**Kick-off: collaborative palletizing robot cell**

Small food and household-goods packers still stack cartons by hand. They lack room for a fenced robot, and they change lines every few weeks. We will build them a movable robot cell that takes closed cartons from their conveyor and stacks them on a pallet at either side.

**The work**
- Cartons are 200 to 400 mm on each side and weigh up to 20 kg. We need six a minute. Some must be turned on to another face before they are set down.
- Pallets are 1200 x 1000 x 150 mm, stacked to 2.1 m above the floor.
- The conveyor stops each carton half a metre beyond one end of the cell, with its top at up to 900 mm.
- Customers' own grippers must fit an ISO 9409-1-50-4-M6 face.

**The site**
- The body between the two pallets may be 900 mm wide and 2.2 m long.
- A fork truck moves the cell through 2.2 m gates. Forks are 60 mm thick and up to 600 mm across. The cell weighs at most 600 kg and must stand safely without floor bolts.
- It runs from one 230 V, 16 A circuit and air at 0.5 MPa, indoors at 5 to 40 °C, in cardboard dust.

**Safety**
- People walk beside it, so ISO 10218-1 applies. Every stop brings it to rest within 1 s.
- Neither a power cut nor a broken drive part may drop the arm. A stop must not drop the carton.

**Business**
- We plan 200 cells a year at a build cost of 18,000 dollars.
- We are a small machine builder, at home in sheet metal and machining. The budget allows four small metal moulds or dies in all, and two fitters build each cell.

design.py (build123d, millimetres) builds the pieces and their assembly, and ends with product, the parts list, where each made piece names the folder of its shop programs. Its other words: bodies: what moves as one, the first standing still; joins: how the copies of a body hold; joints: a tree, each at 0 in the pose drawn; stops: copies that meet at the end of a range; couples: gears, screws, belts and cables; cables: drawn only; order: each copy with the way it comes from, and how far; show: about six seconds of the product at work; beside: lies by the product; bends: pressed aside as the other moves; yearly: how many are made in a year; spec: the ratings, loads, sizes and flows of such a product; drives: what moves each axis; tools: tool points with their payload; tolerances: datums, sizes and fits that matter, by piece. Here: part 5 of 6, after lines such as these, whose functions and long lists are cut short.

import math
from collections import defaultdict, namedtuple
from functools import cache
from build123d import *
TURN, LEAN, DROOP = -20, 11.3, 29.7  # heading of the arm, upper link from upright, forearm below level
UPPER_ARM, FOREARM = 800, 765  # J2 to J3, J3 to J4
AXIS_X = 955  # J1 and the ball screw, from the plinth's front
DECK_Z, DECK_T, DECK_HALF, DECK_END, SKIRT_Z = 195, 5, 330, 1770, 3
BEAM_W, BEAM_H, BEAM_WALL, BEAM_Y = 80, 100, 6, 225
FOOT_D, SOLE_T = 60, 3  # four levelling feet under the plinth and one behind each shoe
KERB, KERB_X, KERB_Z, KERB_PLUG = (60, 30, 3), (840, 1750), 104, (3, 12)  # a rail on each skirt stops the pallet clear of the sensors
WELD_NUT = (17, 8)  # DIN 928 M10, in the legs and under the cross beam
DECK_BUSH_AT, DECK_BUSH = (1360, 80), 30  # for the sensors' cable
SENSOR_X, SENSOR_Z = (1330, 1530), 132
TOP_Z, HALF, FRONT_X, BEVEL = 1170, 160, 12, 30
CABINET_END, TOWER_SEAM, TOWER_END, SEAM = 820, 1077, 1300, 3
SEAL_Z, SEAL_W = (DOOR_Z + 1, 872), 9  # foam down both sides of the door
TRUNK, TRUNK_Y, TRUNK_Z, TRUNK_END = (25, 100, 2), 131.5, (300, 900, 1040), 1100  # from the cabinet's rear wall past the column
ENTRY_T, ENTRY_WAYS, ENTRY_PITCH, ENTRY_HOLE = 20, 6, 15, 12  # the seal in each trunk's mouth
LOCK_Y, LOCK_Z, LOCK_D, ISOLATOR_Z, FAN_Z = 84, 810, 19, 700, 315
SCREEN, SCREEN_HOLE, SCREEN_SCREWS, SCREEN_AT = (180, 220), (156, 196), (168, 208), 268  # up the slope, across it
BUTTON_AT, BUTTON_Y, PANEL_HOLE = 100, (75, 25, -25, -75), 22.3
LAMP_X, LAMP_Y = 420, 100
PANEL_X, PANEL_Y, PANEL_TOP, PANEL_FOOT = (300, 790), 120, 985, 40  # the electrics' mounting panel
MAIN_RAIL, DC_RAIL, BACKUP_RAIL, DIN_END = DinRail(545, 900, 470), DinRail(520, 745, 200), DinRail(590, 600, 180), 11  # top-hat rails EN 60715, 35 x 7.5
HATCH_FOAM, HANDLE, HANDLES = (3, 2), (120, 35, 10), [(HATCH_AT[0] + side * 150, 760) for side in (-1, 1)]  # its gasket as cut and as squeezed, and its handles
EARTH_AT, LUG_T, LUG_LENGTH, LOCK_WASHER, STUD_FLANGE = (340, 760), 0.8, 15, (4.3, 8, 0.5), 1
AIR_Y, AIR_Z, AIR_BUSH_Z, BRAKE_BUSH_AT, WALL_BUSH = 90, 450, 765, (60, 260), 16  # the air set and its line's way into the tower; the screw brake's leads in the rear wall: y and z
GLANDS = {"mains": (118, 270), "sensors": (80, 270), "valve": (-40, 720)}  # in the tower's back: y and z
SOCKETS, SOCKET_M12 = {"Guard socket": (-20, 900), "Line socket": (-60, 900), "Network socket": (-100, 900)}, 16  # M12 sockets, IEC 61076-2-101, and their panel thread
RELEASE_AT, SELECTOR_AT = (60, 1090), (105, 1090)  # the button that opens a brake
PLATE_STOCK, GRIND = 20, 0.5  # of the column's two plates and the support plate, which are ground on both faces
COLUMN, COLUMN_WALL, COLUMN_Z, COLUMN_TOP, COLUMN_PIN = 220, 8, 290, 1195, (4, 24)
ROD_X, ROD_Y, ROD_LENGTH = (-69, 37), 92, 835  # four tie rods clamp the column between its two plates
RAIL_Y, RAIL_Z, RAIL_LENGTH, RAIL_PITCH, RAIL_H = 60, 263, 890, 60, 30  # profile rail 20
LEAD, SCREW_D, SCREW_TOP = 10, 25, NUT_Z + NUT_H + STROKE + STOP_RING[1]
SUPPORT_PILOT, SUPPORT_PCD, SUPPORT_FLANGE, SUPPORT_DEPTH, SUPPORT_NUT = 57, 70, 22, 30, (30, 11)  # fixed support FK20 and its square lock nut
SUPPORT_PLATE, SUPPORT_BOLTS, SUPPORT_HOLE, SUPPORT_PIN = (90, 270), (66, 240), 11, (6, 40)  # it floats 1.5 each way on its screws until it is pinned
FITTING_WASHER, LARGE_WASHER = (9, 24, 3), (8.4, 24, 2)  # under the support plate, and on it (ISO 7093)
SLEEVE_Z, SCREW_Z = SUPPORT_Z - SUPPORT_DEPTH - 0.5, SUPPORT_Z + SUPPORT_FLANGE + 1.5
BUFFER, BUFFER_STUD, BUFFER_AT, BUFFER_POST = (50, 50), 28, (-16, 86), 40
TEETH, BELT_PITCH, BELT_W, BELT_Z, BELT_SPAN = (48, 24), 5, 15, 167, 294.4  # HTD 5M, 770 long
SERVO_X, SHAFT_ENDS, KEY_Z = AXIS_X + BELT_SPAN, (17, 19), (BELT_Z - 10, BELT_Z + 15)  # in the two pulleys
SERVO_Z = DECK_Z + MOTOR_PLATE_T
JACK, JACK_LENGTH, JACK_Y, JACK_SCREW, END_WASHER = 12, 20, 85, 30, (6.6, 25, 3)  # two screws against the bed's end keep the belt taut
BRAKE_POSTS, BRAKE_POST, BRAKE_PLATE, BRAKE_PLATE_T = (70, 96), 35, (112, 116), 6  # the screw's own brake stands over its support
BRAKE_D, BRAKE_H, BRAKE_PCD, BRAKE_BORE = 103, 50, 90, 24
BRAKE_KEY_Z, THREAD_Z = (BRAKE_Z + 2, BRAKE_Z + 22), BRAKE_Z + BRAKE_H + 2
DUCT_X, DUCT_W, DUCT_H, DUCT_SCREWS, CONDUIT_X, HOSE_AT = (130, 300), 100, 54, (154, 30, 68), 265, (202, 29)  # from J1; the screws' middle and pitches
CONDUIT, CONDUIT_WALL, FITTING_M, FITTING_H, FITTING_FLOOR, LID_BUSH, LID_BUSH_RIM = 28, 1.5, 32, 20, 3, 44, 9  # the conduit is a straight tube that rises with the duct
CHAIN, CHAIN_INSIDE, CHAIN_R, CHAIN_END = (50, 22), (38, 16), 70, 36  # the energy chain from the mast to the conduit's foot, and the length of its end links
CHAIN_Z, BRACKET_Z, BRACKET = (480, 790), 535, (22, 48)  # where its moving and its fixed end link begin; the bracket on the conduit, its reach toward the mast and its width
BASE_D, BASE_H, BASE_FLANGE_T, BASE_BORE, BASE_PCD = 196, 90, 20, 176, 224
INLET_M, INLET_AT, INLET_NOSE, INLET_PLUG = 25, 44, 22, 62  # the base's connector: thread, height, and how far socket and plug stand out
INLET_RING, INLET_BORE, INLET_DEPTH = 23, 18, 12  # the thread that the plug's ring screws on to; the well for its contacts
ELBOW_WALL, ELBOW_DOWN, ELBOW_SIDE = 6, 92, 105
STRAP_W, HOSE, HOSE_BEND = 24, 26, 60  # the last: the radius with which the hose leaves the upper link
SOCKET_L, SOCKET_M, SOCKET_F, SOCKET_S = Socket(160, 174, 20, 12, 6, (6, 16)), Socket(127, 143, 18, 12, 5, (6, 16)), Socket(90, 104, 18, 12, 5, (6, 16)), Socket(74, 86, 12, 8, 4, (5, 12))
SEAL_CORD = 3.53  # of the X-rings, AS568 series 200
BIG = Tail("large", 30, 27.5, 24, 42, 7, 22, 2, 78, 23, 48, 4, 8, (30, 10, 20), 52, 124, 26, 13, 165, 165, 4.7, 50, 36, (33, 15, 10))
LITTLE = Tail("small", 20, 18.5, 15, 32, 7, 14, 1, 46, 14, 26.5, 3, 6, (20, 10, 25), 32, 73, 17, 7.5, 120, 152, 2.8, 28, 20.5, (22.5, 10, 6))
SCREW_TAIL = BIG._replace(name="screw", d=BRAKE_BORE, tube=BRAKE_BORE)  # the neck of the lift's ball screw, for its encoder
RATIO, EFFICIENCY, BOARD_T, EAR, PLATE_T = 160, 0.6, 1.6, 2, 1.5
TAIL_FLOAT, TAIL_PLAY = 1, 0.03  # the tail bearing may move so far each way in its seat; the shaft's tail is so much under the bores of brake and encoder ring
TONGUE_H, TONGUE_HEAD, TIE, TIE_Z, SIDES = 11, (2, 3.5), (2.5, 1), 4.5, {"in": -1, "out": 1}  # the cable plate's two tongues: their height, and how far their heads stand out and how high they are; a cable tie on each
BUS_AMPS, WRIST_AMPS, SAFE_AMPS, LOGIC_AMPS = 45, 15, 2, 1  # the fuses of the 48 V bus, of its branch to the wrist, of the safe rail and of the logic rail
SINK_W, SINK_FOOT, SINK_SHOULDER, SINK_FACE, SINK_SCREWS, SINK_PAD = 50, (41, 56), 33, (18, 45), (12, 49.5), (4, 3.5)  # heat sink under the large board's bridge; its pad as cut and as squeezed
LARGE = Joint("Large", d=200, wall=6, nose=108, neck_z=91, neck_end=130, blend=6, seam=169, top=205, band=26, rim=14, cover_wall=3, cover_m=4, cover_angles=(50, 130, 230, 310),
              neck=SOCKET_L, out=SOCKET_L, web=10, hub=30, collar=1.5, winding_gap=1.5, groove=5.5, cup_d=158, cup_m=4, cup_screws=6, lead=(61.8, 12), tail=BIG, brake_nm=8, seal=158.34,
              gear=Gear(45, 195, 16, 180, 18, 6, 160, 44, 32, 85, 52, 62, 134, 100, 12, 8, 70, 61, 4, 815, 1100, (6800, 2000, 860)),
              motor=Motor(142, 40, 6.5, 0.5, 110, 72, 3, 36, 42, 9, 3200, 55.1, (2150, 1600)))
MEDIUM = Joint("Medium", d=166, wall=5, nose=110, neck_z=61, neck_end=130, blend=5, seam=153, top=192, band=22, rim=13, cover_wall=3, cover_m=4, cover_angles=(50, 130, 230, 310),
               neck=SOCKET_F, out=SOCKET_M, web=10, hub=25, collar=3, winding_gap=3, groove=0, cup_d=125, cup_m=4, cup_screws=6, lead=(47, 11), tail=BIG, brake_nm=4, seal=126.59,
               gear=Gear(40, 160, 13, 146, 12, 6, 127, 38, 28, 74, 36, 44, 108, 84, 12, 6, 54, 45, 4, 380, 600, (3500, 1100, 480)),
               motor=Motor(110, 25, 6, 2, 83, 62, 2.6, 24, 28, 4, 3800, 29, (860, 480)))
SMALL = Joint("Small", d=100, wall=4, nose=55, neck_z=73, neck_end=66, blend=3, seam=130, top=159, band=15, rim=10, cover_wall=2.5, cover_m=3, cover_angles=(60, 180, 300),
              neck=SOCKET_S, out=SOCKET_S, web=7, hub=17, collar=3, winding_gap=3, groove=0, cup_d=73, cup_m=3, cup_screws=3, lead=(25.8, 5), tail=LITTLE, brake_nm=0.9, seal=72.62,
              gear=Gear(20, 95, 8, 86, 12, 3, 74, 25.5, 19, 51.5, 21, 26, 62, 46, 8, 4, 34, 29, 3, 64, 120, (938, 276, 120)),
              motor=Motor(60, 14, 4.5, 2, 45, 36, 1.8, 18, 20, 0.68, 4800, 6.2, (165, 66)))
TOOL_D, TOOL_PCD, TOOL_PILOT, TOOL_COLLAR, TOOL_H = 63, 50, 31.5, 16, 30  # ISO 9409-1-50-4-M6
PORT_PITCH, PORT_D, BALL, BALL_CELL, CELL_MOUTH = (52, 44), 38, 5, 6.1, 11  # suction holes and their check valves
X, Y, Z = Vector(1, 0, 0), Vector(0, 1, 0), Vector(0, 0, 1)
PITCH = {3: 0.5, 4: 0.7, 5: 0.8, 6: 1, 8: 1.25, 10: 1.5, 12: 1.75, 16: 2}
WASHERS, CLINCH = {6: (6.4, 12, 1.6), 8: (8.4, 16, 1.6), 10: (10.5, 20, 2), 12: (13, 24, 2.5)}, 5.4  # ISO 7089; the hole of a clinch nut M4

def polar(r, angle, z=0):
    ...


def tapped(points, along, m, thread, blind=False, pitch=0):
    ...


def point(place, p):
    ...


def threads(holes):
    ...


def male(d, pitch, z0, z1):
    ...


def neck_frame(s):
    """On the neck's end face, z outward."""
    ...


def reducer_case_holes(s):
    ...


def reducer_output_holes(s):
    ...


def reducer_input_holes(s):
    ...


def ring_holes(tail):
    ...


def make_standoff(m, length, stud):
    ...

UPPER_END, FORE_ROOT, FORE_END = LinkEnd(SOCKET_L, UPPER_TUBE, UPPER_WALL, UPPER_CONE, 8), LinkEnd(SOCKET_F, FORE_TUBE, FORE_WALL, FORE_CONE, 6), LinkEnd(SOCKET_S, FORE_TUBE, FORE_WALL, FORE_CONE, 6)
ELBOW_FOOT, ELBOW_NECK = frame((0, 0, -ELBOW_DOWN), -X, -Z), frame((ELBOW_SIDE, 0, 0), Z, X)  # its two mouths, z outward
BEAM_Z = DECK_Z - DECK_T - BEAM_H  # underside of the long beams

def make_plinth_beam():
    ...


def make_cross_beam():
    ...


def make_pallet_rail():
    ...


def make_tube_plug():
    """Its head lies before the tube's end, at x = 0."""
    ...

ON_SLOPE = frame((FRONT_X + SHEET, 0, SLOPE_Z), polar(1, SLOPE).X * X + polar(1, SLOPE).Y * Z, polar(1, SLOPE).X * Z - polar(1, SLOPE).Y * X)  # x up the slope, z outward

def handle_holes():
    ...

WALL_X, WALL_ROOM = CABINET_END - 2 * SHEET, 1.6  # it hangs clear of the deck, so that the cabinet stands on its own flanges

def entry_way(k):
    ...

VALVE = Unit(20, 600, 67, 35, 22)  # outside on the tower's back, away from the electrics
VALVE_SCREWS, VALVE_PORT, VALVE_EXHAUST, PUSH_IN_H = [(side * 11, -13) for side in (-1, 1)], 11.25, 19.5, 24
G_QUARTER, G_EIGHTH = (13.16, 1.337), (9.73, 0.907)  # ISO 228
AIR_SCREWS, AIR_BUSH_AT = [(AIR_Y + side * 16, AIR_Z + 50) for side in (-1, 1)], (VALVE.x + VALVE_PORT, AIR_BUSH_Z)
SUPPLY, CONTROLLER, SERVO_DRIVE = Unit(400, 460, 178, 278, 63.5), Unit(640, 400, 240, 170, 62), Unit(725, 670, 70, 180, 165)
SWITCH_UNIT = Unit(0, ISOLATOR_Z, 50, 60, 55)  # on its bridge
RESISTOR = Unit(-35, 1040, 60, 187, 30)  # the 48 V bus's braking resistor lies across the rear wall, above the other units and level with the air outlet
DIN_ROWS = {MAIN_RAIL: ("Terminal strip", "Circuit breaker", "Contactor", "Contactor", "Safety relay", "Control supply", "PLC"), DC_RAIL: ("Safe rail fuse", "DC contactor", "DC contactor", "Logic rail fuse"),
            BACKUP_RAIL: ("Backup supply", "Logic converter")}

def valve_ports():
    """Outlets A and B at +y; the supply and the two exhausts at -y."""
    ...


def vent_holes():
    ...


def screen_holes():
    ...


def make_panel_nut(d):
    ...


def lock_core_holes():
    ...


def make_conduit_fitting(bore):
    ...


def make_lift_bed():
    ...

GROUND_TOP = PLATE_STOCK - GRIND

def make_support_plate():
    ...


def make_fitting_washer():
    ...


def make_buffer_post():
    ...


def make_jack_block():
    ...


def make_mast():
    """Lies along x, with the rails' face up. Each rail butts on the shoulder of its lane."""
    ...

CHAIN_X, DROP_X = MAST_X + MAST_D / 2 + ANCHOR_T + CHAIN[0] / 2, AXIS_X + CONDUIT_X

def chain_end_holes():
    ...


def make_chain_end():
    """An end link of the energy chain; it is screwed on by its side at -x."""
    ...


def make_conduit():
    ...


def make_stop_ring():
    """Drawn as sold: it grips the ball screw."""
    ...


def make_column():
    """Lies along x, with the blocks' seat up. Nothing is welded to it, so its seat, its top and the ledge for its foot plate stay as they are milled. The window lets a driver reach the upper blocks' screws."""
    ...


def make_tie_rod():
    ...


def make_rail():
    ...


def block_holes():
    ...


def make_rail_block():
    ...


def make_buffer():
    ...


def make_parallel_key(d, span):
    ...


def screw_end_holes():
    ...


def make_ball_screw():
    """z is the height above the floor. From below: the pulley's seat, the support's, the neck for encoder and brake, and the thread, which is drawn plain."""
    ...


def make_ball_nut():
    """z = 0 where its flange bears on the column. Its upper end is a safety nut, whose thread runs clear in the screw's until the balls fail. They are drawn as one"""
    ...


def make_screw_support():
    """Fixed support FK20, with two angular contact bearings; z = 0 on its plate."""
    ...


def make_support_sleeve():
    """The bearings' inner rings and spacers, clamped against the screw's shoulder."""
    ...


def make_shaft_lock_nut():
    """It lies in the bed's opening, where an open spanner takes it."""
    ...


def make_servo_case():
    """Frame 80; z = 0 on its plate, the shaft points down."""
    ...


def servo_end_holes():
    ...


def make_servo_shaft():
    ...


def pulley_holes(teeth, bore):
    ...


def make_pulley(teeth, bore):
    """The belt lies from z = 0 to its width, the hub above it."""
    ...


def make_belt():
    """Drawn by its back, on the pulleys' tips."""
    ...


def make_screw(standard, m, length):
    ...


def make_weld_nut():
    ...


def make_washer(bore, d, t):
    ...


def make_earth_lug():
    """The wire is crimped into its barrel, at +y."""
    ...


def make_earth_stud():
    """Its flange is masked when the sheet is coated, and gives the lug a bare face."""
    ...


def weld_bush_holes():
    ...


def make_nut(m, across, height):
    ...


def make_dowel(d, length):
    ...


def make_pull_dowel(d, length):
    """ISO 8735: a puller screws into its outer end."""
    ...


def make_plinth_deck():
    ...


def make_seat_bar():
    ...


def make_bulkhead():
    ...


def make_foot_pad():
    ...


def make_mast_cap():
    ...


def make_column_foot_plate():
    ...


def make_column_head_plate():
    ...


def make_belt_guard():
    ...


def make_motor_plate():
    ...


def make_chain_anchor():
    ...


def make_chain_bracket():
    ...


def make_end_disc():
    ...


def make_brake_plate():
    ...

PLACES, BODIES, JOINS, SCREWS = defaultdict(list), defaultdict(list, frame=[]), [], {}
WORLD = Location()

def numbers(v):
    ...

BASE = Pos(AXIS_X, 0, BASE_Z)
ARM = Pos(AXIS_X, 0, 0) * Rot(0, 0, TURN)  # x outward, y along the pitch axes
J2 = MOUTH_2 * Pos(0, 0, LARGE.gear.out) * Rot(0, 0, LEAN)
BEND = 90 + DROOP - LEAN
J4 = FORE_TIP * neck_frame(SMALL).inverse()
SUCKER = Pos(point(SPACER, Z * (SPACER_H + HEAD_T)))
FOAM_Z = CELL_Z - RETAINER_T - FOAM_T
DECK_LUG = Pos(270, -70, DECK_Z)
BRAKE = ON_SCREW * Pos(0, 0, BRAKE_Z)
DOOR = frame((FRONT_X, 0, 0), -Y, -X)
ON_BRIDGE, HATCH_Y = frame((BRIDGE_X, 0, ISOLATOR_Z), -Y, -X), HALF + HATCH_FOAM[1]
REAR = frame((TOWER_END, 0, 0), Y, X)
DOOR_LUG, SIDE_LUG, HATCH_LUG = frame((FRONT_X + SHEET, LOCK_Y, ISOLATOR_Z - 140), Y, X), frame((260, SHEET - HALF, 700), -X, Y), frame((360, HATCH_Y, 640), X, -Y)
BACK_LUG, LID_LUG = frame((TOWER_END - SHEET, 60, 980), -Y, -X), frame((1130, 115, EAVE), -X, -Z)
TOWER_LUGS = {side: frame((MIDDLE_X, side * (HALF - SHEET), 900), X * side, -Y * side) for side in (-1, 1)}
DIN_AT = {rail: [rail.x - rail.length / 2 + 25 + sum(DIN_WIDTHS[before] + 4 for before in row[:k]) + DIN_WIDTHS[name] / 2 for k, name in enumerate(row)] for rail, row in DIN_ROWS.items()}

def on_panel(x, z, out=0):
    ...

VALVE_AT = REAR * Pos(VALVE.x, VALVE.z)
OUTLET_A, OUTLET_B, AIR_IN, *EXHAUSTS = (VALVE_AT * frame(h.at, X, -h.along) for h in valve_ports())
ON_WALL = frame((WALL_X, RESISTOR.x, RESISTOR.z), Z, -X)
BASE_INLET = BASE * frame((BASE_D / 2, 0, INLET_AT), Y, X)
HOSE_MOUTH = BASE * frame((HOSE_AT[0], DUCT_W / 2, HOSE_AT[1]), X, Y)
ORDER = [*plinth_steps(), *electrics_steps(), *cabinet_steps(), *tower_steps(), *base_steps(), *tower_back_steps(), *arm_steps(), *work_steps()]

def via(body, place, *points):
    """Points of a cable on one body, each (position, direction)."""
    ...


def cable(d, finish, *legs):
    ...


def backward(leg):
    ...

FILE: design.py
def cabinet_cables():
    (strip, breaker, first, second, relay, supply, plc), (fuse, dc_first, dc_second, logic_fuse), (backup, converter) = DIN_AT.values()
    top = lambda unit, dx=0: (unit.x + dx, unit.depth / 2 - PANEL_Y, unit.z + unit.h / 2)
    low = lambda unit, dx=0: (unit.x + dx, unit.depth / 2 - PANEL_Y, unit.z - unit.h / 2)
    din = lambda x, side=-1, rail=MAIN_RAIL: Vector(x, 22 - PANEL_Y, rail.z + side * 45)
    dc, spare = (lambda x, side=-1: din(x, side, DC_RAIL)), (lambda x, side=-1: din(x, side, BACKUP_RAIL))
    here = lambda *points: via("frame", WORLD, *points)
    lug = lambda place, body="frame": via(body, place, ((0, LUG_LENGTH, 3.6), Y))
    isolator = lambda dx, side: via("frame", ON_BRIDGE, ((dx, side * SWITCH_UNIT.h / 2, SWITCH_UNIT.depth / 2), Y))
    past_backup = lambda x: [((x, -95, BACKUP_RAIL.z + side * 45), -Z) for side in (1, -1)]
    (inlet_y, inlet_z), (signal_y, _), (valve_y, valve_z) = GLANDS.values()
    fixed_y, fixed_top = 2 * CHAIN_R, CHAIN_Z[1] + CHAIN_END

    def loop(a, b, side=1, rise=30, rail=MAIN_RAIL):
        """A wire from one unit of a rail to another."""
        return here((din(a, side, rail), Z * side), (din((a + b) / 2, side, rail) + Z * side * rise, X * (b - a)), (din(b, side, rail), -Z * side))

    def trunk(level, k):
        """Out of the cabinet through a way of the seal, and past the column."""
        return here(*(((x, TRUNK_Y, TRUNK_Z[level] + entry_way(k)), X) for x in (WALL_X - 5, TRUNK_END + 5)))

    def from_desk(place, depth, end, rise):
        return via("frame", place, ((0, 0, -depth), -Z)) + here(((end - 40, 30, MAIN_RAIL.z + rise), X), ((end, 40 - PANEL_Y, MAIN_RAIL.z + 70), (0, -1, -1)), (din(end, 1), -Z))

    def chain(x):
        """From the fixed end link round the loop, which rises by half the lift's stroke, to the moving one."""
        low, high = CHAIN_Z
        return here(((x, fixed_y, high), -Z), ((x, fixed_y, low), -Z), ((x, CHAIN_R, low - CHAIN_R), -Y)) + via("carriage", WORLD, ((x, 0, low), Z))

    def to_duct(dx):
        """Through the chain and up the conduit. dx: a place across them."""
        return here(((DROP_X + dx, fixed_y, fixed_top + 5), -Z)) + chain(DROP_X + dx) + via("carriage", BASE, ((CONDUIT_X + dx, 0, 12), Z))

    def to_back(d, finish, start, level, k, *legs):
        """From a terminal across the cabinet, and through a trunk to the tower's back."""
        (p, out), z = start, TRUNK_Z[level] + entry_way(k)
        return cable(d, finish, here((p, out), (Vector(p) + out * 30 + Y * 40, Y), ((770, 100, z - 10), (1, 1, 0.3))), trunk(level, k), here(((1200, 108, z), X)), *legs)

    def behind(at, depth):
        """To the stem of a part in the tower's back."""
        return via("frame", REAR * Pos(*at), ((25, 0, -depth - 22), -X), ((0, 0, -depth), Z))

    def tower_earth(k, *legs):
        return cable(4, "green rubber", here((din(strip - 18 + 10 * k, 1), Z), ((420 + 10 * k, 60, 1000 + 8 * k), (1, 0.5, 0))), trunk(2, k), *legs)

    mouth, air = ((0, 0, 4), Z), ((0, 0, PUSH_IN_H + 5), Z)
    wires = [cable(CHAIN[1], "black plastic", chain(CHAIN_X)),
             cable(12, "black rubber", here((top(CONTROLLER, 105), Z), ((CONTROLLER.x + 105, -40, 535), Y), ((700, 105, 680), Z), ((720, 120, 1000), (0.3, 0.1, 1))), trunk(2, 5), here(((DROP_X + 5, fixed_y, 1000), -Z)), to_duct(5),
                   via("carriage", BASE, ((CONDUIT_X - 33, -6, INLET_AT), -X)), via("carriage", BASE_INLET, (Z * INLET_PLUG, -Z))),
             cable(10, "blue plastic", via("frame", OUTLET_A, mouth, air), via("frame", REAR * Pos(*AIR_BUSH_AT), ((0, -35, 40), Y), (Z * 5, -Z), (Z * -5, -Z)), here(((1255, 48, 815), (-0.3, 0.4, 1)), ((1232, 100, 872), (-0.4, 1, 0))), to_duct(-6),
                   via("carriage", BASE, ((CONDUIT_X - 34, 8, HOSE_AT[1] + 5), (-1, 0.3, 0))), via("carriage", HOSE_MOUTH, (Z * -12, Z), mouth)),
             cable(10, "blue plastic", via("frame", REAR * Pos(AIR_Y, AIR_Z), ((-8, 0, 27), -X), ((-25, 0, 27), -X), ((VALVE.x - AIR_Y, 50, 18), Y)), backward(via("frame", AIR_IN, mouth, air))),
             cable(9, "orange rubber", here((low(SERVO_DRIVE, 10), -Z), ((SERVO_DRIVE.x, 60, 400), (0, 0.5, -1))), trunk(0, 3), here(((SERVO_X - 9, 90, SERVO_Z + 120), -Y), ((SERVO_X - 9, 53, SERVO_Z + 125), -Y))),
             cable(7, "grey rubber", here((low(SERVO_DRIVE, 25), -Z), ((SERVO_DRIVE.x + 20, 60, 420), (0, 0.5, -1))), trunk(0, 4), here(((SERVO_X + 9, 100, SERVO_Z + 132), -Y), ((SERVO_X + 9, 53, SERVO_Z + 125), -Y))),
             *(cable(4, finish, via("frame", BRAKE, (polar(r, 155, z), polar(1, 155))), here(*[((x, BRAKE_BUSH_AT[0] + dy, BRAKE_BUSH_AT[1]), -X) for x in (WALL_X + 15, WALL_X - 8)], ((760, 0, 450), Z), (low(SERVO_DRIVE, dx), Z)))
               for finish, r, z, dy, dx in (("blue rubber", BRAKE_D / 2, 25, 2.2, -5), ("grey rubber", SCREW_TAIL.ring_d / 2 + 1, -BRAKE_PLATE_T - 2.2, -2.2, -12))),  # the screw's brake and encoder
             cable(12, "black rubber", here(((1600, inlet_y, DECK_Z + 6), -X), ((TOWER_END + 30, inlet_y, inlet_z), -X), ((TOWER_END - 15, inlet_y, inlet_z), -X)), backward(trunk(0, 0)),
                   here(((600, 110, 225), -X), ((300, 40, 225), -X), ((150, 0, 450), (-0.3, 0, 1))), isolator(0, -1)),
             cable(9, "black rubber", isolator(8, 1), here(((150, -20, 800), X), ((340, -60, 800), X), (din(breaker), Z))),
             cable(4, "green rubber", isolator(-15, 1), here(((150, 0, 785), X), ((330, -50, 785), X), (din(strip + 18), Z))),  # the cord's earth core, from the isolator's earth terminal
             cable(4, "green rubber", lug(on_panel(*EARTH_AT)), here((din(strip - 20), Z))),
             cable(4, "green rubber", lug(DOOR_LUG, "door"), here(((70, 110, 610), X), ((285, -70, 750), X + Z), (din(strip - 12), Z))),
             *(cable(4, "green rubber", lug(place), here((way_point, X + Z), (din(strip + dx), Z))) for place, way_point, dx in ((SIDE_LUG, (280, -100, 790), -16), (DECK_LUG, (290, -40, 700), -6))),
             cable(4, "green rubber", lug(HATCH_LUG), here(((360, 20, 600), -Y), (din(strip + 10), Z))),
             tower_earth(0, here(((1130, 148, 960), -Z), ((1000, 148, 950), -X)), backward(lug(TOWER_LUGS[1]))),
             tower_earth(1, here(((1255, 142, 1015), X), ((1285, 112, 1012), -Y), ((1285, -116, 1005), -Y), ((1255, -146, 1000), -X), ((1000, -148, 950), -X)), backward(lug(TOWER_LUGS[-1]))),
             tower_earth(2, here(((1270, 135, 1035), X)), backward(lug(BACK_LUG))), tower_earth(3, here(((1150, 148, 1120), Z)), backward(lug(LID_LUG))),
             cable(6, "black rubber", loop(breaker + 8, first - 10)), cable(5, "black rubber", loop(breaker - 8, supply - 15, rise=50)), cable(6, "black rubber", loop(first + 10, second - 10, -1, 20)),
             cable(7, "black rubber", here((din(second), -Z), ((440, -60, 820), -X), ((390, -70, 720), -Z), (top(SUPPLY, -20), -Z))), cable(7, "black rubber", here((din(second + 8), -Z), ((610, -50, 815), X), (top(SERVO_DRIVE, -15), -Z))),
             # 48 V through the main poles of both DC contactors, and its return
             cable(5.5, "red rubber", here((top(SUPPLY, 40), Z), (dc(dc_first - 15), Z))), cable(5.5, "red rubber", loop(dc_first + 5, dc_second - 15, rise=20, rail=DC_RAIL)),
             cable(5.5, "red rubber", here((dc(dc_second - 15), -Z), *past_backup(506), (top(CONTROLLER, -105), -Z))), cable(5.5, "black rubber", here((low(SUPPLY, 40), -Z), ((500, -88, 265), X), (low(CONTROLLER, -80), Z))),
             # the braking resistor and its thermal switch, to the controller's chopper
             cable(8, "white rubber", via("frame", ON_WALL, ((-RESISTOR.w / 2, -70, RESISTOR.depth / 2), -X)),
                   here(((WALL_X - RESISTOR.depth / 2, -100, 490), -Z), ((CONTROLLER.x + CONTROLLER.w / 2, -100, 450), -X))),
             # the safe rail, through its fuse and a second pole of each
             cable(3, "orange rubber", here((top(SUPPLY, 20), Z), (dc(fuse), Z))), cable(3, "orange rubber", loop(fuse, dc_first - 18, rise=14, rail=DC_RAIL)), cable(3, "orange rubber", loop(dc_first + 18, dc_second - 24, -1, 11, DC_RAIL)),
             cable(3, "orange rubber", here((dc(dc_second + 5), -Z), *past_backup(516), (top(CONTROLLER, -90), -Z))),
             # 24 V through the backup supply to the controller and the converter, and from that the logic rail, through its fuse
             cable(4, "blue rubber", here((din(supply), -Z), ((615, -98, DC_RAIL.z + 45), -Z), ((615, -98, DC_RAIL.z - 45), -Z), (spare(backup + 38, 1), -Z))), cable(4, "blue rubber", here((spare(backup + 20), -Z), (top(CONTROLLER, -30), -Z))),
             cable(4, "blue rubber", loop(backup + 35, converter, -1, 14, BACKUP_RAIL)), cable(3, "violet rubber", here((spare(converter - 10, 1), Z), (dc(logic_fuse), Z))),
             cable(3, "violet rubber", here((dc(logic_fuse, 1), Z), ((625, -88, 815), X), ((656, -95, 770), -Z), *past_backup(656), (top(CONTROLLER, 16), -Z))),
             # the brake release: converter, a mirror contact of each DC contactor, the button, and on to the safe rail; and the selector
             cable(3, "orange rubber", here((spare(converter, 1), Z), ((590, -75, 672), -X), (dc(dc_first + 24), Z))), cable(3, "orange rubber", loop(dc_first + 12, dc_second - 5, 1, 28, DC_RAIL)),
             to_back(5, "orange rubber", (dc(dc_second + 24), -Z), 1, 4, here(((1232, 80, 1030), Z)), via("frame", REAR * Pos(*RELEASE_AT), ((0, -4, -34), Z))),
             to_back(5, "orange rubber", (top(CONTROLLER, -60), Z), 2, 4, via("frame", REAR * Pos(*RELEASE_AT), ((25, 4, -56), -X), ((0, 4, -34), Z))),
             to_back(6, "grey rubber", (top(CONTROLLER, -45), Z), 1, 5, here(((1238, 105, 1030), Z)), via("frame", REAR * Pos(*SELECTOR_AT), ((0, 0, -34), Z))),
             *(to_back(6, finish, start, 1, k, behind(at, 15)) for k, (at, finish, start) in enumerate(zip(SOCKETS.values(), ("yellow rubber", "grey rubber", "green plastic"),
                                                                                                       ((din(relay + 16), -Z), (din(plc + 20), -Z), (top(CONTROLLER, -75), Z))), 1)),
             *(cable(4, "blue rubber", here((din(relay - 9 + 3 * k), -Z), (dc(x + 20, 1), -Z))) for k, x in enumerate((dc_first, dc_second))),  # their coils and mirror contacts
             cable(4, "blue rubber", loop(first + 12, relay, rise=35)), cable(4, "blue rubber", loop(second + 14, relay - 6, rise=18)), cable(4, "blue rubber", loop(relay + 8, supply - 16, -1, 14)),
             cable(4, "blue rubber", here((din(relay - 2), -Z), ((630, -65, 800), X), (top(SERVO_DRIVE, -25), -Z))),  # safe torque off, and the supply of both lift brakes
             cable(4, "yellow rubber", here((din(relay + 3), -Z), ((625, -60, 825), X), ((664, -90, 760), -Z), *past_backup(664), (top(CONTROLLER, 24), -Z))),  # the stop signal, which starts the ramp
             cable(4, "blue rubber", loop(supply + 20, plc - 45, -1, 20)),
             to_back(6, "blue rubber", (din(plc - 30), -Z), 1, 0, here(((1266, 40, 850), -Y), ((1266, valve_y, 760), -Z)), via("frame", REAR * Pos(valve_y, valve_z), (Z * -12, Z), (Z * 26, Z))),
             *(cable(4, "blue rubber", via("frame", REAR * Pos(valve_y, valve_z), (Z * 26, Z), ((0, -20, 46), -Y)), via("frame", VALVE_AT, ((side * (VALVE.w / 2 + 66), 50, VALVE.depth / 2 + 8), -Y), ((side * (VALVE.w / 2 + 51), 31.5, VALVE.depth / 2), -X * side)))
               for side in (-1, 1)),  # it parts outside its gland, for the valve's two coils
             cable(6, "grey rubber", here((din(plc - 15), -Z), *past_backup(675), (top(CONTROLLER, 35), -Z))), cable(6, "grey rubber", here((top(CONTROLLER, 55), Z), (low(SERVO_DRIVE, -24), Z))),
             cable(4, "blue rubber", via("door", DOOR, ((-50, FAN_Z + 50, -62), -Z)), here(((130, 110, 480), Z), ((270, -50, 660), (0.3, 0, 1)), (din(strip + 2), Z))),
             cable(4, "blue rubber", loop(strip + 10, supply + 5, rise=65)),
             cable(5, "grey rubber", from_desk(ON_SLOPE * Pos(BUTTON_AT, BUTTON_Y[0]), 48, relay + 5, 50)),
             *(cable(4, "grey rubber", from_desk(ON_SLOPE * Pos(BUTTON_AT, y), 34, end, 65 + 8 * k)) for k, (y, end) in enumerate(zip(BUTTON_Y[1:], (relay - 9, plc - 45, plc - 35)))),  # reset, start and hold
             cable(6, "grey rubber", from_desk(ON_SLOPE * Pos(SCREEN_AT, 0), 38, plc - 10, 100)),
             *(cable(4, "grey rubber", from_desk(Pos(LAMP_X, side * LAMP_Y, TOP_Z), 18, plc + 15 + 8 * side, 140 + 8 * side)) for side in (-1, 1))]
    under = (*DECK_BUSH_AT, DECK_Z - 25)  # the four pallet sensors meet under the deck, and go to the PLC in one cable
    wires += [cable(4, "grey rubber", here(((x, side * (DECK_HALF - 48), SENSOR_Z), -Y * side), ((x, side * 274, 100), -Z), ((x, side * BEAM_Y, BEAM_Z - 8), -Y * side), (under, Z))) for x in SENSOR_X for side in (-1, 1)]
    wires.append(cable(8, "grey rubber", here((under, Z), ((under[0], signal_y, inlet_z - 30), Z), ((TOWER_END + 30, signal_y, inlet_z), -X), ((TOWER_END - 15, signal_y, inlet_z), -X)), backward(trunk(0, 1)),
                       here(((PANEL_X[1] - 15, 20, 400), (0, -0.5, 1)), ((PANEL_X[1] - 12, -70, 780), Z), (din(plc + 45), Z))))
    return wires


def pose(x, y, z, lift=0, yaw=0):
    """Joint values that bring the foam's face level to a point, with the lift at a height."""
    shoulder, wrist, face = (point(ARM.inverse(), p) for p in (J2.position, J4.position, point(SUCKER, Z * FOAM_Z)))
    reach = math.sqrt((x - AXIS_X) ** 2 + y**2 - face.Y**2)
    heading = math.degrees(math.atan2(y, x - AXIS_X) - math.atan2(face.Y, reach))
    out, rise = reach - face.X + wrist.X, z - face.Z + wrist.Z - shoulder.Z - lift
    bend = math.acos((out**2 + rise**2 - UPPER_ARM**2 - FOREARM**2) / (2 * UPPER_ARM * FOREARM))
    lean = math.degrees(math.atan2(out, rise) - math.atan2(FOREARM * math.sin(bend), UPPER_ARM + FOREARM * math.cos(bend)))
    turns = {"J1": heading - TURN, "J2": lean - LEAN, "J3": math.degrees(bend) - BEND, "J4": LEAN + BEND - lean - math.degrees(bend), "J5": 0, "J6": yaw - heading + TURN}
    return {"lift": lift} | {name: round(value, 1) for name, value in turns.items()}


# ================================================================ the list of pieces
def made(folder, material, finish, holes=()):
    return {"folder": folder, "material": material, "finish": finish} | ({"threads": threads(holes)} if any(h.tap for h in holes) else {})


def bought(name, material, finish, grams, **more):
    return {"bought": name, "material": material, "finish": finish, "grams": grams} | more


STEEL, SHEET_STEEL, ALLOY, CASTING = "mild steel S235", "steel DC01", "aluminium 6061-T6", "aluminium A356"
WHITE, YELLOW, BLACK, SILVER, GLOSS_BLACK = "#f2f0f2 paint", "#f5b818 paint", "#141416 paint", "#dcdde2 paint", "#0e0e12 paint"


def joint_pieces(s):
    n, f, g, m = s.name, s.name.lower() + "_", s.gear, s.motor
    gear = f"strain wave reducer, high-torque series, hollow unit {g.size}, {RATIO} to 1, bore {g.bore}, with crossed roller bearing, made to order with an output pilot and a tapped input cover"
    motor = f"frameless torque motor {m.od} x {m.stack}, bore {m.bore}, {m.torque} N m, 48 V, wound to order for {m.rpm} rpm, {m.amps} A"
    brake = f"slim spring-applied brake {s.brake_nm} N m, 24 V 10 W, over-excited, hollow, bore {s.tail.d} H7 with two flats {s.tail.flats} apart"
    return {n + " joint housing": made(f + "joint_housing", CASTING, SILVER), n + " joint cover": made(f + "joint_cover", "PC-ABS", "#d6d6de plastic"), n + " cover gasket": made(f + "cover_gasket", "rubber NBR", "grey rubber"),
            n + " clamp ring": made(f + "clamp_ring", ALLOY, "aluminium"), n + " output flange": made(f + "output_flange", "aluminium 7075-T6", "aluminium"), n + " cable tube": made(f + "cable_tube", *((ALLOY, "aluminium") if s.tail is BIG else ("stainless steel 304", "stainless steel"))),
            n + " rotor shaft": made(f + "rotor_shaft", "steel C45", "steel"), n + " stator cup": made(f + "stator_cup", ALLOY, "aluminium"),
            n + " reducer case": bought(gear, "alloy steel", "grey steel", g.grams[0], threads=threads(reducer_case_holes(s))),
            n + " reducer output": bought(gear, "bearing steel", "bright steel", g.grams[1], threads=threads(reducer_output_holes(s))),
            n + " wave generator": bought(gear, "alloy steel", "bright steel", g.grams[2], threads=threads(reducer_input_holes(s))),
            n + " motor stator": bought(motor, "electrical steel, copper", "copper", m.grams[0]), n + " motor rotor": bought(motor, "steel, neodymium", "nickel", m.grams[1]),
            n + " brake body": bought(brake, "steel", "zinc steel", 520 if s.tail is BIG else 105), n + " brake disc": bought(brake, "steel, friction lining", "black steel", 95 if s.tail is BIG else 25),
            n + " joint seal": bought(f"X-ring seal {s.seal} x {SEAL_CORD}, 70 Shore A, greased", "rubber NBR", "black rubber", round(s.seal / 24, 1))}


def tail_pieces(t):
    k, big = t.name.capitalize(), t is BIG
    bearing = "thin section bearing 30 x 42 x 7, radial, 2.9 kN" if big else "BEARING 6804"
    counter, absolute = f"magnetic encoder ring and reader {t.ring_d}, bore {t.d} H7, incremental, 5 V", f"hollow-shaft magnetic encoder {t.ring_d} with its own bearing, bore {t.tube}, absolute 20 bit, multi-turn without a battery, 5 V"
    race = lambda grams: bought(bearing, "bearing steel", "bright steel", grams) if big else {"bought": bearing}
    return {k + " servo board": made(t.name + "_servo_board", "FR4", "green plastic"), k + " cable plate": made(t.name + "_cable_plate", "stainless steel 304", "stainless steel"),
            k + " tube bush": made(t.name + "_tube_bush", "acetal (POM)", "black plastic"), k + " cable tie": bought(f"cable tie {TIE[0]} x {160 if big else 100}, nylon, 80 N", "PA6", "black plastic", 0.2, flexible=True),
            k + " tail bearing inner ring": race(9), k + " tail bearing outer ring": race(17),
            k + " motor encoder ring": bought(counter, "stainless steel", "black steel", 38 if big else 14), k + " motor encoder reader": bought(counter, "FR4", "black plastic", 10 if big else 4),
            k + " output encoder ring": bought(absolute, "stainless steel", "black steel", 32 if big else 12, threads=threads(ring_holes(t))),
            k + " output encoder reader": bought(absolute, "aluminium, FR4", "black plastic", 45 if big else 16),
            **{f"Standoff M{t.m}x{length}": bought(f"hexagon standoff M{t.m} x {length}, male and female", "steel", "zinc steel", round(length * t.m**2 / 60, 1),
                                                   threads=male(t.m, PITCH[t.m], 0, -t.stud) + threads(tapped([Z * length], -Z, t.m, 8))) for length in t.posts}}


def nut_thread(d, pitch, z0=0, z1=4):
    return [male(d, pitch, z0, z1)[0] | {"male": False}]


RAIL, BALL_SCREW, SUPPORT = f"profile rail and carriage 20, flanged, {RAIL_LENGTH} long, 17.8 kN", f"ball screw and nut 25 x 10, with safety nut, thread {SCREW_TOP - THREAD_Z:g} long, ends machined to order, 29 kN", "fixed support bearing unit FK20, angular contact"
SERVO, LAMP, ISOLATOR = "AC servo motor 750 W, 2.39 N m, 3000 rpm, 220 V, with brake 3.2 N m and multi-turn absolute encoder", "dome signal lamp 24 V 2 W, M22", "door-coupling rotary handle M22 for a main switch, padlockable"
FOOT, LOCK = f"machine foot with hexagon socket and non-slip rubber sole, stud M16, base {FOOT_D}, 800 kg", f"quarter-turn cam lock {LOCK_D}, with detents"
SCREW_BRAKE = f"spring-applied brake 8 N m, 24 V 25 W, bore {BRAKE_BORE} with keyway, {BRAKE_D} x {BRAKE_H}, flange"  # its coil opens it at 24 V, with no boost
SCREW_ENCODER, CHAIN_KIND = f"magnetic encoder ring and reader 52, bore {BRAKE_BORE}, incremental, 5 V", f"energy chain {CHAIN_INSIDE[0]} x {CHAIN_INSIDE[1]} inside, bend radius {CHAIN_R}"
PLATED = ("Cap screw M12x35, thread lock", "Cap screw M8x16", "Cap screw M6x16, thread lock", *(f"Countersunk screw M{size}, thread lock" for size in ("6x16", "5x16", "4x12")))  # at the arm's foot, the shoes, the spacer and the silver housings
PIECES = {
    "Plinth deck": made("plinth_deck", STEEL, WHITE), "Plinth beam": made("plinth_beam", STEEL, WHITE), "Seat bar": made("seat_bar", STEEL, WHITE), "Bulkhead": made("bulkhead", STEEL, WHITE),
    "Cross beam": made("cross_beam", STEEL, WHITE), "Foot pad": made("foot_pad", STEEL, WHITE), "Plinth fascia": made("plinth_fascia", SHEET_STEEL, WHITE),
    "Support leg": made("support_leg", STEEL, YELLOW), "Leg end plate": made("leg_end_plate", STEEL, YELLOW), "Leg shoe": made("leg_shoe", STEEL, YELLOW), "Leg foot pad": made("foot_pad", STEEL, YELLOW),
    "Pallet rail": made("pallet_rail", STEEL, WHITE), "Tube plug": bought(f"ribbed plug for box section {KERB[0]} x {KERB[1]} x {KERB[2]}", "LDPE", "white plastic", 9),
    "Levelling foot": bought(FOOT, "steel", "black steel", 400, threads=male(16, 2, 35, 115)), "Foot sole": bought(FOOT, "rubber NBR", "black rubber", 11), "Foot lock nut": {"bought": "ISO4032 M16"},
    "Weld nut": bought("square weld nut DIN 928 M10", "steel", "steel", 14, threads=nut_thread(10, 1.5, 0, WELD_NUT[1])), "Deck bush": bought(f"cable bush for hole {DECK_BUSH}", "PA6", "black plastic", 2),
    "Earth lock washer": bought("serrated lock washer DIN 6798 A 4.3", "steel", "zinc steel", 0.2), "Earth lug": bought("ring terminal M4, crimp, 2.5 mm2", "copper", "tin", 1),
    "Clinch nut": {"bought": "CLINCH M4"}, **{f"Washer M{m}": {"bought": f"ISO7089 M{m}"} for m in WASHERS}, "Earth nut": {"bought": "ISO4032 M4"},
    "Earth stud": bought("earthing weld stud M4 x 8 with contact flange", "steel", "tin", 1.5, threads=male(4, 0.7, STUD_FLANGE, STUD_FLANGE + 8)),
    "Belt guard": made("belt_guard", "galvanised steel DX51D", "zinc steel"), "Wall bush": bought(f"cable bush for hole {WALL_BUSH}", "PA6", "black plastic", 0.5),
    "Pallet sensor": bought("diffuse photoelectric sensor M18, 24 V", "brass", "nickel", 45, threads=male(18, 1, 0, -40)),
    **{f"Panel nut M{d}": bought(f"panel nut M{d} x {pitch}", "brass", "nickel", 6, threads=nut_thread(d, pitch)) for d, pitch in ((SOCKET_M12, 1.5), (18, 1), (LOCK_D, 1), (20, 1.5), (22, 1), (FITTING_M, 1.5))},
    "Hose fitting": bought(f"conduit gland M{FITTING_M} x 1.5 for corrugated conduit {HOSE}", "PA6", "black plastic", 18, threads=male(FITTING_M, 1.5, 0, -11)),
    "Conduit fitting": bought(f"compression gland M{FITTING_M} x 1.5 with clamp ring, for rigid conduit {CONDUIT}", "brass", "black steel", 95, threads=male(FITTING_M, 1.5, 0, -11)),
    "Conduit": made("conduit", ALLOY, GLOSS_BLACK), "Conduit wiper": made("conduit_wiper", "felt", "grey felt"), "Chain bracket": made("chain_bracket", "galvanised steel DX51D", "zinc steel"),
    "Energy chain": {"bought": f"{CHAIN_KIND}, {CHAIN_Z[1] - CHAIN_Z[0] + math.pi * CHAIN_R:.0f} long, with its fixed end link", "material": "PA6-GF30", "finish": "black plastic",
                     "threads": threads(chain_end_holes())},
    "Chain end link": bought(f"moving end link with strain relief for {CHAIN_KIND}", "PA6-GF30", "black plastic", 24, threads=threads(chain_end_holes())),
    "Lift bed": made("lift_bed", STEEL, WHITE), "Mast": made("mast", STEEL, WHITE), "Mast cap": made("mast_cap", STEEL, WHITE), "Chain anchor": made("chain_anchor", STEEL, "blackened steel"),
    "Motor plate": made("motor_plate", STEEL, WHITE), "End disc": made("end_disc", STEEL, "blackened steel"), "Column": made("column", STEEL, WHITE),
    "Column foot plate": made("column_foot_plate", STEEL, "blackened steel"), "Column head plate": made("column_head_plate", STEEL, WHITE),
    "Tie rod": {"bought": f"ROD M12x{ROD_LENGTH}"}, "Tie rod nut": {"bought": "ISO4032 M12"}, "Column pin": {"bought": "ISO2338 {}x{}".format(*COLUMN_PIN)},
    "Mounting plate": made("mounting_plate", STEEL, BLACK), "Cable duct": made("cable_duct", SHEET_STEEL, BLACK),
    "Profile rail": bought(RAIL, "bearing steel", "ground steel", 1930), "Rail block": bought(RAIL, "bearing steel", "ground steel", 400, threads=threads(block_holes())),
    "Ball screw": bought(BALL_SCREW, "bearing steel", "bright steel", 3140, threads=male(20, 1, BELT_Z + BELT_W + 2, SLEEVE_Z + 3) + threads(screw_end_holes())), "Ball nut": bought(BALL_SCREW, "bearing steel", "grey steel", 710),
    "Screw support": bought(SUPPORT, "steel", "black steel", 1000), "Screw support sleeve": bought(SUPPORT, "bearing steel", "bright steel", 140),
    "Shaft lock nut": bought("square lock nut M20 x 1 for a support unit, self-locking", "steel", "black steel", 48, threads=nut_thread(20, 1, 0, SUPPORT_NUT[1])),

    "Support plate": made("support_plate", STEEL, "blackened steel"), "Fitting washer": made("fitting_washer", STEEL, "blackened steel"), "Buffer post": made("buffer_post", STEEL, "blackened steel"),
    "Large washer": bought("large washer ISO7093 M8, 24 x 2", "steel", "zinc steel", 6.2), "Support pin": bought("dowel pin with internal thread ISO 8735 {} m6 x {}".format(*SUPPORT_PIN), "hardened steel", "ground steel", 8.3),
    "Jack block": made("jack_block", STEEL, WHITE), "Brake plate": made("brake_plate", STEEL, "blackened steel"),
    "Shaft end washer": bought("shaft end washer 6.6 x 25 x 3", "steel", "black steel", 11),
    "Brake post": bought(f"hexagon standoff M6 x {BRAKE_POST}, male and female", "steel", "zinc steel", 22, threads=male(6, 1, 0, -10) + threads(tapped([Z * BRAKE_POST], -Z, 6, 12))),
    "Screw brake body": bought(SCREW_BRAKE, "steel", "zinc steel", 1400), "Screw brake disc": bought(SCREW_BRAKE, "steel, friction lining", "black steel", 230),
    "Screw encoder ring": bought(SCREW_ENCODER, "stainless steel", "black steel", 36, threads=threads(ring_holes(SCREW_TAIL))), "Screw encoder reader": bought(SCREW_ENCODER, "FR4", "black plastic", 10),
    "Lift servo motor": bought(SERVO, "aluminium, steel, copper", "black paint", 3440), "Lift servo shaft": bought(SERVO, "steel", "bright steel", 160, threads=threads(servo_end_holes())),
    "Screw pulley": bought("timing pulley HTD 5M, 48 teeth, 15 mm belt, bore 17, keyway", "aluminium 6061", "aluminium", 236, threads=threads(pulley_holes(TEETH[0], SHAFT_ENDS[0]))),
    "Motor pulley": bought("timing pulley HTD 5M, 24 teeth, 15 mm belt, bore 19, keyway", "aluminium 6061", "aluminium", 56, threads=threads(pulley_holes(TEETH[1], SHAFT_ENDS[1]))),
    "Lift belt": bought("timing belt HTD 5M, 5 mm pitch, 15 wide, endless, 770 long, 154 teeth", "rubber", "black rubber", 40, flexible=True),
    "Parallel key": bought("parallel key DIN 6885 A 5 x 5 x 25", "steel", "bright steel", 4.7), "Brake key": bought("parallel key DIN 6885 A 8 x 7 x 20", "steel", "bright steel", 8),
    "Stop ring": bought("rubber stop ring 24.5 x 38 x 15, 70 Shore A", "rubber NBR", "black rubber", 12), "Lower buffer": bought("rubber buffer 50 x 50, stud M10, 160 N/mm", "rubber", "black rubber", 160, threads=male(10, 1.5, 0, -BUFFER_STUD)),
    "Cabinet roof": made("cabinet_roof", SHEET_STEEL, WHITE), "Cabinet near side": made("cabinet_near_side", SHEET_STEEL, WHITE), "Cabinet far side": made("cabinet_far_side", SHEET_STEEL, WHITE),
    "Door": made("door", SHEET_STEEL, WHITE), "Tower side": made("tower_side", SHEET_STEEL, WHITE), "Tower back": made("tower_back", SHEET_STEEL, WHITE), "Tower lid": made("tower_lid", SHEET_STEEL, WHITE),
    "Service hatch": made("service_hatch", SHEET_STEEL, WHITE), "Lid bush": bought(f"cable bush with wide rim for hole {LID_BUSH}", "PA6", "black plastic", 3),
    "Rear wall": made("rear_wall", SHEET_STEEL, WHITE), "Cable trunk": made("cable_trunk", STEEL, WHITE), "Isolator bridge": made("isolator_bridge", SHEET_STEEL, WHITE),
    "Hinge bracket": made("hinge_bracket", STEEL, WHITE), "Hinge lug": made("hinge_lug", STEEL, WHITE), "Hinge pin": {"bought": "ISO2338 5x12"},
    "Hatch gasket": made("hatch_gasket", "foam", "black foam"), "Column wiper": made("column_wiper", "felt", "grey felt"),
    "Door seal": bought(f"self-adhesive EPDM foam profile, {SEAL_Z[1] - SEAL_Z[0]} long", "foam", "black foam", 14), "Entry seal": bought(f"cable entry seal with {ENTRY_WAYS} slit membranes", "TPE", "black rubber", 28),
    "Hatch handle": bought(f"bow handle {HANDLE[0]}, tapped M5", "aluminium", "aluminium", 36, threads=threads(handle_holes())),
    "Weld bush": bought("weld-on threaded bush M5, 12 x 36", "steel", "steel", 29, threads=threads(weld_bush_holes())),
    "Mounting panel": made("mounting_panel", "galvanised steel DX51D", "zinc steel"),
    "Arm power supply": bought("enclosed power supply with built-in fans, 230 V to 48 V, 62 A, 3000 W", "aluminium", "aluminium", 4000),
    "Robot controller": bought(f"robot motion controller 24 V 30 W, with CAN and EtherCAT masters, Ethernet, stop and selector inputs, brake chopper and electronic 48 V bus fuse {BUS_AMPS} A (62 A for 3 s)", "aluminium", "dark grey paint", 2600),
    "Braking resistor": bought("aluminium-housed braking resistor 0.8 ohm, 300 W, with thermal switch and silicone cable", "aluminium", "aluminium", 650),
    "Lift servo drive": bought("servo drive 220 V 750 W, with safe torque off, brake outputs and a second encoder input", "PC-ABS", "black plastic", 1400),
    "Vacuum valve": bought("pneumatic solenoid valve 5/2, G1/4, 24 V DC, two coils", "aluminium", "aluminium", 292, threads=threads(valve_ports())),
    "Push-in fitting": bought("push-in pneumatic fitting G1/4, 10 mm tube, straight, 10 bar", "brass", "nickel", 20, threads=male(*G_QUARTER, 0, -7)),
    "Silencer": bought("pneumatic silencer G1/8, sintered bronze", "bronze", "brass", 9, threads=male(*G_EIGHTH, 0, -6)),
    "Port plug": bought("blanking plug G1/4 with O-ring, hexagon socket 6", "brass", "nickel", 12, threads=male(*G_QUARTER, 0, -7)),
    **{f"DIN rail {rail.length}": bought(f"top-hat rail 35 x 7.5, {rail.length} long", "steel", "zinc steel", round(rail.length / 3)) for rail in DIN_ROWS},
    "DC contactor": bought("DC contactor 48 V 80 A, 2 poles and 2 mirror contacts, coil 24 V, rail clip", "PA6", "dark grey plastic", 900),
    **{name + " rail fuse": bought(f"fuse holder with fuse {amps} A, 60 V DC, rail clip", "PA6", "grey plastic", 55) for name, amps in (("Safe", SAFE_AMPS), ("Logic", LOGIC_AMPS))},
    "Backup supply": bought("DC UPS 24 V, 5 A, with sealed lead battery 1.3 Ah, its charger and fuse, rail clip", "aluminium", "grey paint", 2100), "Logic converter": bought("DC converter 24 V to 48 V, 100 W, rail clip", "aluminium", "aluminium", 430),
    "Brake release button": bought("push button 22, momentary, flush, 2 NO, 60 V DC 2 A", "stainless steel", "stainless steel", 35, threads=male(22, 1, 0, -16)),
    "Brake selector": bought("rotary selector switch 22, 8 positions, 24 V", "PA6", "black plastic", 45, threads=male(22, 1, 0, -16)),
    **{name: bought(f"circular connector M12 {kind}, panel, front mount", "brass", "nickel", 24, threads=male(SOCKET_M12, 1.5, 0, -15)) for name, kind in zip(SOCKETS, ("A, 8 pins", "A, 12 pins", "D, 4 pins"))},
    "Terminal strip": bought("terminal blocks 4 mm2 with earth, rail clip", "PA6", "grey plastic", 120), "Circuit breaker": bought("circuit breaker with residual current trip, 2 poles C16, 30 mA, 230 V, rail clip", "PA6", "white plastic", 230),
    "Contactor": bought("safety contactor 25 A, coil 24 V, rail clip", "PA6", "dark grey plastic", 480), "Safety relay": bought("safety relay 24 V, two channels, PL d, instant contacts and contacts delayed by 1 s, monitored reset, protective stop input, rail clip", "PA6", "yellow plastic", 380),
    "Control supply": bought("power supply 230 V to 24 V, 10 A, 240 W, rail clip", "aluminium", "aluminium", 1000), "PLC": bought("PLC 24 V, 16 inputs and 16 outputs, rail clip", "PC-ABS", "dark grey plastic", 520),
    "Outlet filter": bought("cabinet outlet filter 150 x 150, with brass inserts", "ABS", "#d8dadc plastic", 160, threads=threads(vent_holes())), "Filter fan": bought("filter fan 150 x 150, 24 V 6 W, with brass inserts", "ABS", "#d8dadc plastic", 450, threads=threads(vent_holes())),
    "Touch screen": bought("touch panel 10 inch, 24 V 8 W, with brass inserts", "PC-ABS, glass", "#77767a plastic", 950, threads=threads(screen_holes())),
    "Emergency stop button": bought("emergency stop button 22, head 40, twist release, 2 NC", "PA6", "#a01830 plastic", 60, threads=male(22, 1, 0, -16)),
    "Push button": bought("push button 22, momentary, flush, 24 V", "stainless steel", "stainless steel", 35, threads=male(22, 1, 0, -16)),
    "Signal lamp base": bought(LAMP, "PC", "black plastic", 45, threads=male(22, 1, 0, -18)), "Signal lamp dome": bought(LAMP, "PC", "white plastic", 15),
    "Main isolator": bought("rotary main switch 25 A, 2 poles, 230 V, base mounted, with shaft, earth terminal and terminal covers", "PA6", "grey plastic", 190),
    "Isolator handle": bought(ISOLATOR, "PA6", "#2a2020 plastic", 45, threads=male(22, 1, 0, -16)), "Isolator knob": bought(ISOLATOR, "PA6", "#9c1820 plastic", 30),
    "Door lock": bought(LOCK, "zinc", "dark grey steel", 20, threads=male(LOCK_D, 1, 0, -14)), "Door lock core": bought(LOCK, "zinc", "dark grey steel", 14, threads=threads(lock_core_holes())),
    "Door lock cam": bought("cranked cam for a quarter-turn lock, square 7", "steel", "zinc steel", 22),
    "Cable gland": bought("cable gland M20 x 1.5", "PA6", "black plastic", 12, threads=male(20, 1.5, 0, -9)), "Air filter regulator": bought("air filter regulator G1/4, 0.8 MPa, with bracket", "aluminium", "grey paint", 380),
    "Arm base": made("arm_base", ALLOY, GLOSS_BLACK), "Base dowel": {"bought": "ISO2338 8x24"}, "Diamond pin": bought("locating pin with diamond head 8 x 24", "hardened steel", "ground steel", 8),
    **joint_pieces(LARGE), **joint_pieces(MEDIUM), **joint_pieces(SMALL), **tail_pieces(BIG), **tail_pieces(LITTLE),
    "Heat sink": made("heat_sink", "aluminium 6063-T6", "aluminium"), "Thermal pad": bought(f"thermal pad, soft gap filler {SINK_W} x 17 x {SINK_PAD[0]}, 6 W/mK", "silicone", "blue rubber", 10),
    **{f"Pull dowel {d}x{length}": bought(f"dowel pin with internal thread ISO 8735 {d} m6 x {length}", "hardened steel", "ground steel", round(d * d * length / 190, 1)) for d, length in (SOCKET_L.pin, SOCKET_S.pin)},
    "Base socket": bought(f"hybrid circular connector, panel socket M{INLET_M} x 1.5, 2 x 63 A and 6 signals, keyed", "zinc", "nickel", 70, threads=male(INLET_M, 1.5, 0, -10) + male(INLET_RING, 1, 7, INLET_NOSE)),
    "Base plug": bought("hybrid circular connector, cable plug with locking ring, 2 x 63 A and 6 signals, keyed", "zinc", "black plastic", 110, threads=nut_thread(INLET_RING, 1, INLET_NOSE - INLET_DEPTH, INLET_NOSE)),
    "Upper arm tube": made("upper_arm_tube", ALLOY, GLOSS_BLACK), "Upper arm flange": made("upper_arm_flange", ALLOY, GLOSS_BLACK), "Elbow": made("elbow", CASTING, SILVER),
    "Forearm tube": made("forearm_tube", ALLOY, GLOSS_BLACK), "Forearm root flange": made("forearm_root_flange", ALLOY, GLOSS_BLACK), "Forearm wrist flange": made("forearm_wrist_flange", ALLOY, GLOSS_BLACK),
    "Upper arm hose strap": bought("hook-and-loop strap 24 x 550", "fabric", "black fabric", 14, flexible=True), "Forearm hose strap": bought("hook-and-loop strap 24 x 450", "fabric", "black fabric", 11, flexible=True),
    "Tool flange": made("tool_flange", ALLOY, "aluminium"), "Tool dowel": {"bought": "ISO2338 6x12"}, "Tool spacer": made("tool_spacer", ALLOY, "aluminium"),
    "Suction body": made("suction_body", ALLOY, GLOSS_BLACK), "Head gasket": made("head_gasket", "rubber NBR", "black rubber"), "Cell gasket": made("cell_gasket", "rubber NBR", "black rubber"), "Valve plate": made("valve_plate", "acetal (POM)", "black plastic"),
    "Ball retainer": made("ball_retainer", "aluminium 5052-H32", GLOSS_BLACK), "Foam pad": made("foam_pad", "foam", "black foam"), "Check ball": bought(f"plastic ball {BALL}", "acetal (POM)", "white plastic", 0.09, rattles=True),
    "Vacuum ejector": bought("multi-stage vacuum ejector, 0.4 MPa, draws 200 l/min, with silencer, push-in inlet and port seal", "PA6-GF30", "black plastic", 110),
    "Vacuum switch": bought("vacuum switch M10 x 1, 12 to 24 V, with sealing ring and M8 plug", "brass", "nickel", 25, threads=male(10, 1, 0, -7)),
    "Pallet": bought("nine-leg plastic pallet", "HDPE", "#1560c0 plastic", 5000, prop=True), "Carton": bought("corrugated carton, empty", "card", "#b8956e paint", 600, prop=True),
    **{name: {"bought": f"{standard} M{m}x{length}"} | ({"finish": "zinc steel"} if name in PLATED else {}) for name, (standard, m, length) in SCREWS.items()},
}


def close_fits(seat, *rounds):
    """seat: a point on the face where the piece seats. rounds: place, height in it, diameter and band of each register; the first is datum B."""
    place, z, d, _ = rounds[0]
    return {"general": "ISO 2768-mK", "datums": [numbers(seat), numbers(point(place, Vector(0, d / 2, z)))], "features": [{"at": numbers(point(place, Z * z)), "d": d, "size": band} for place, z, d, band in rounds]}


def joint_fits(s):
    face, spigot = -s.gear.out, s.out.d - 0.04
    return {s.name + " joint housing": close_fits((0, s.d / 2 - 1, 0), (WORLD, s.band / 2, s.gear.body, "H7"), (neck_frame(s), -2, s.neck.d, "H7")),
            s.name + " output flange": close_fits((0, s.gear.out_d / 2 - 2, face), (WORLD, face - 2, spigot, "js6")),
            s.name + " stator cup": close_fits((0, s.cup_d / 2 - 1, s.gear.depth), (WORLD, s.stack_z + 2, s.motor.od + 0.04, "H7"), (WORLD, s.cup_z - 2, s.tail.bearing_od, "H7")),
            s.name + " rotor shaft": close_fits((0, s.motor.bore / 2, s.input_z), (WORLD, s.input_z - 2, s.gear.bore - 0.02, "js6"), (WORLD, s.stack_z + 2, s.motor.bore - 0.04, "js6"), (WORLD, s.cup_z - 2, s.tail.d + 0.008, "js5"),
                                                (WORLD, s.reader_z - 4, s.tail.d - TAIL_PLAY, "js6"))}


TOLERANCES = {**joint_fits(LARGE), **joint_fits(MEDIUM), **joint_fits(SMALL),
              "Arm base": close_fits((0, BASE_D / 2 - 4, BASE_H), (WORLD, BASE_H - 2, SOCKET_L.d, "H7")),
              "Tool flange": close_fits((0, SOCKET_S.outside / 2 - 2, 0), (WORLD, 2, SOCKET_S.d, "H7"), (WORLD, TOOL_H - 3, TOOL_PILOT, "H7")),
              "Support plate": close_fits((0, SUPPORT_PILOT, GROUND_TOP), (WORLD, PLATE_STOCK / 2, SUPPORT_PILOT, "H7")),
              "Elbow": close_fits((0, SOCKET_L.outside / 2 - 2, -ELBOW_DOWN), (ELBOW_FOOT, -2, SOCKET_L.d, "H7"), (ELBOW_NECK, -2, SOCKET_M.d, "H7")),
              **{name: close_fits((0, end.socket.outside / 2 - 2, 0), (WORLD, -2, end.socket.d - 0.04, "js6")) for name, end in (("Upper arm flange", UPPER_END), ("Forearm root flange", FORE_ROOT), ("Forearm wrist flange", FORE_END))},
              "together": [["Support plate", "Lift bed"], ["Column head plate", "Column"]]}


def copies(name, piece):
    return [piece.moved(place) for place in PLACES[name]]


if __name__ == "__main__":
    assembly = Compound(children=[
        *copies("Plinth deck", make_plinth_deck()),  # Plinth deck
        *copies("Plinth beam", make_plinth_beam()),  # Plinth beam
        *copies("Seat bar", make_seat_bar()),  # Seat bar
        *copies("Bulkhead", make_bulkhead()),  # Bulkhead
        *copies("Cross beam", make_cross_beam()),  # Cross beam
        *copies("Foot pad", make_foot_pad()),  # Foot pad
        *copies("Pallet rail", make_pallet_rail()),  # Pallet rail
        *copies("Weld nut", make_weld_nut()),  # Weld nut
        *copies("Earth stud", make_earth_stud()),  # Earth stud
        *copies("Earth lug", make_earth_lug()),  # Earth lug
        *copies("Earth lock washer", make_washer(*LOCK_WASHER)),  # Earth lock washer
        *copies("Earth nut", make_nut(4, 7, 3.2)),  # Earth nut
        *copies("Tube plug", make_tube_plug()),  # Tube plug
        *copies("Lift bed", make_lift_bed()),  # Lift bed
        *copies("Mast", make_mast()),  # Mast
        *copies("Mast cap", make_mast_cap()),  # Mast cap
        *copies("Chain anchor", make_chain_anchor()),  # Chain anchor
        *copies("Energy chain", make_chain_end()),  # Energy chain
        *copies("Cap screw M4x14", make_screw("ISO4762", 4, 14)),  # Cap screw M4x14
        *copies("Support plate", make_support_plate()),  # Support plate
        *copies("Fitting washer", make_fitting_washer()),  # Fitting washer
        *copies("Large washer", make_washer(*LARGE_WASHER)),  # Large washer
        *copies("Cap screw M8x40", make_screw("ISO4762", 8, 40)),  # Cap screw M8x40
        *copies("Support pin", make_pull_dowel(*SUPPORT_PIN)),  # Support pin
        *copies("Conduit", make_conduit()),  # Conduit
        *copies("Conduit fitting", make_conduit_fitting(CONDUIT)),  # Conduit fitting
        *copies("Chain bracket", make_chain_bracket()),  # Chain bracket
        *copies("Chain end link", make_chain_end()),  # Chain end link
        *copies("Panel nut M32", make_panel_nut(32)),  # Panel nut M32
        *copies("Rail block", make_rail_block()),  # Rail block
        *copies("Profile rail", make_rail()),  # Profile rail
        *copies("Cap screw M5x16", make_screw("ISO4762", 5, 16)),  # Cap screw M5x16
        *copies("Screw support", make_screw_support()),  # Screw support
        *copies("Screw support sleeve", make_support_sleeve()),  # Screw support sleeve
        *copies("Buffer post", make_buffer_post()),  # Buffer post
        *copies("Cap screw M10x35", make_screw("ISO4762", 10, 35)),  # Cap screw M10x35
        *copies("Lower buffer", make_buffer()),  # Lower buffer
        *copies("Ball screw", make_ball_screw()),  # Ball screw
        *copies("Stop ring", make_stop_ring()),  # Stop ring
        *copies("Ball nut", make_ball_nut()),  # Ball nut
        *copies("End disc", make_end_disc()),  # End disc
        *copies("Cap screw M8x20, thread lock", make_screw("ISO4762", 8, 20)),  # Cap screw M8x20, thread lock
        *copies("Column", make_column()),  # Column
        *copies("Column foot plate", make_column_foot_plate()),  # Column foot plate
        *copies("Column head plate", make_column_head_plate()),  # Column head plate
        *copies("Column pin", make_dowel(*COLUMN_PIN)),  # Column pin
        *copies("Tie rod", make_tie_rod()),  # Tie rod
        *copies("Washer M12", make_washer(*WASHERS[12])),  # Washer M12
        *copies("Tie rod nut", make_nut(12, 18, 10.8)),  # Tie rod nut
        *copies("Washer M6", make_washer(*WASHERS[6])),  # Washer M6
        *copies("Shaft lock nut", make_shaft_lock_nut()),  # Shaft lock nut
        *copies("Parallel key", make_parallel_key(SHAFT_ENDS[0], KEY_Z)),  # Parallel key
        *copies("Brake key", make_parallel_key(BRAKE_BORE, BRAKE_KEY_Z)),  # Brake key
        *copies("Screw pulley", make_pulley(TEETH[0], SHAFT_ENDS[0])),  # Screw pulley
        *copies("Set screw M5x8, thread lock", make_screw("ISO4026", 5, 8)),  # Set screw M5x8, thread lock
        *copies("Motor plate", make_motor_plate()),  # Motor plate
        *copies("Jack block", make_jack_block()),  # Jack block
        *copies("Lift servo motor", make_servo_case()),  # Lift servo motor
        *copies("Lift servo shaft", make_servo_shaft()),  # Lift servo shaft
        *copies("Cap screw M6x20", make_screw("ISO4762", 6, 20)),  # Cap screw M6x20
        *copies("Motor pulley", make_pulley(TEETH[1], SHAFT_ENDS[1])),  # Motor pulley
        *copies("Shaft end washer", make_washer(*END_WASHER)),  # Shaft end washer
        *copies("Cap screw M6x16, thread lock", make_screw("ISO4762", 6, 16)),  # Cap screw M6x16, thread lock
        *copies("Belt guard", make_belt_guard()),  # Belt guard
        *copies("Cap screw M12x45", make_screw("ISO4762", 12, 45)),  # Cap screw M12x45
        *copies("Lift belt", make_belt()),  # Lift belt
        *copies("Cap screw M6x30", make_screw("ISO4762", 6, 30)),  # Cap screw M6x30
        *copies("Washer M8", make_washer(*WASHERS[8])),  # Washer M8
        *copies("Cap screw M8x30", make_screw("ISO4762", 8, 30)),  # Cap screw M8x30
        *copies("Brake post", make_standoff(6, BRAKE_POST, 10)),  # Brake post
        *copies("Brake plate", make_brake_plate()),  # Brake plate
        *copies("Cap screw M6x16", make_screw("ISO4762", 6, 16)),  # Cap screw M6x16
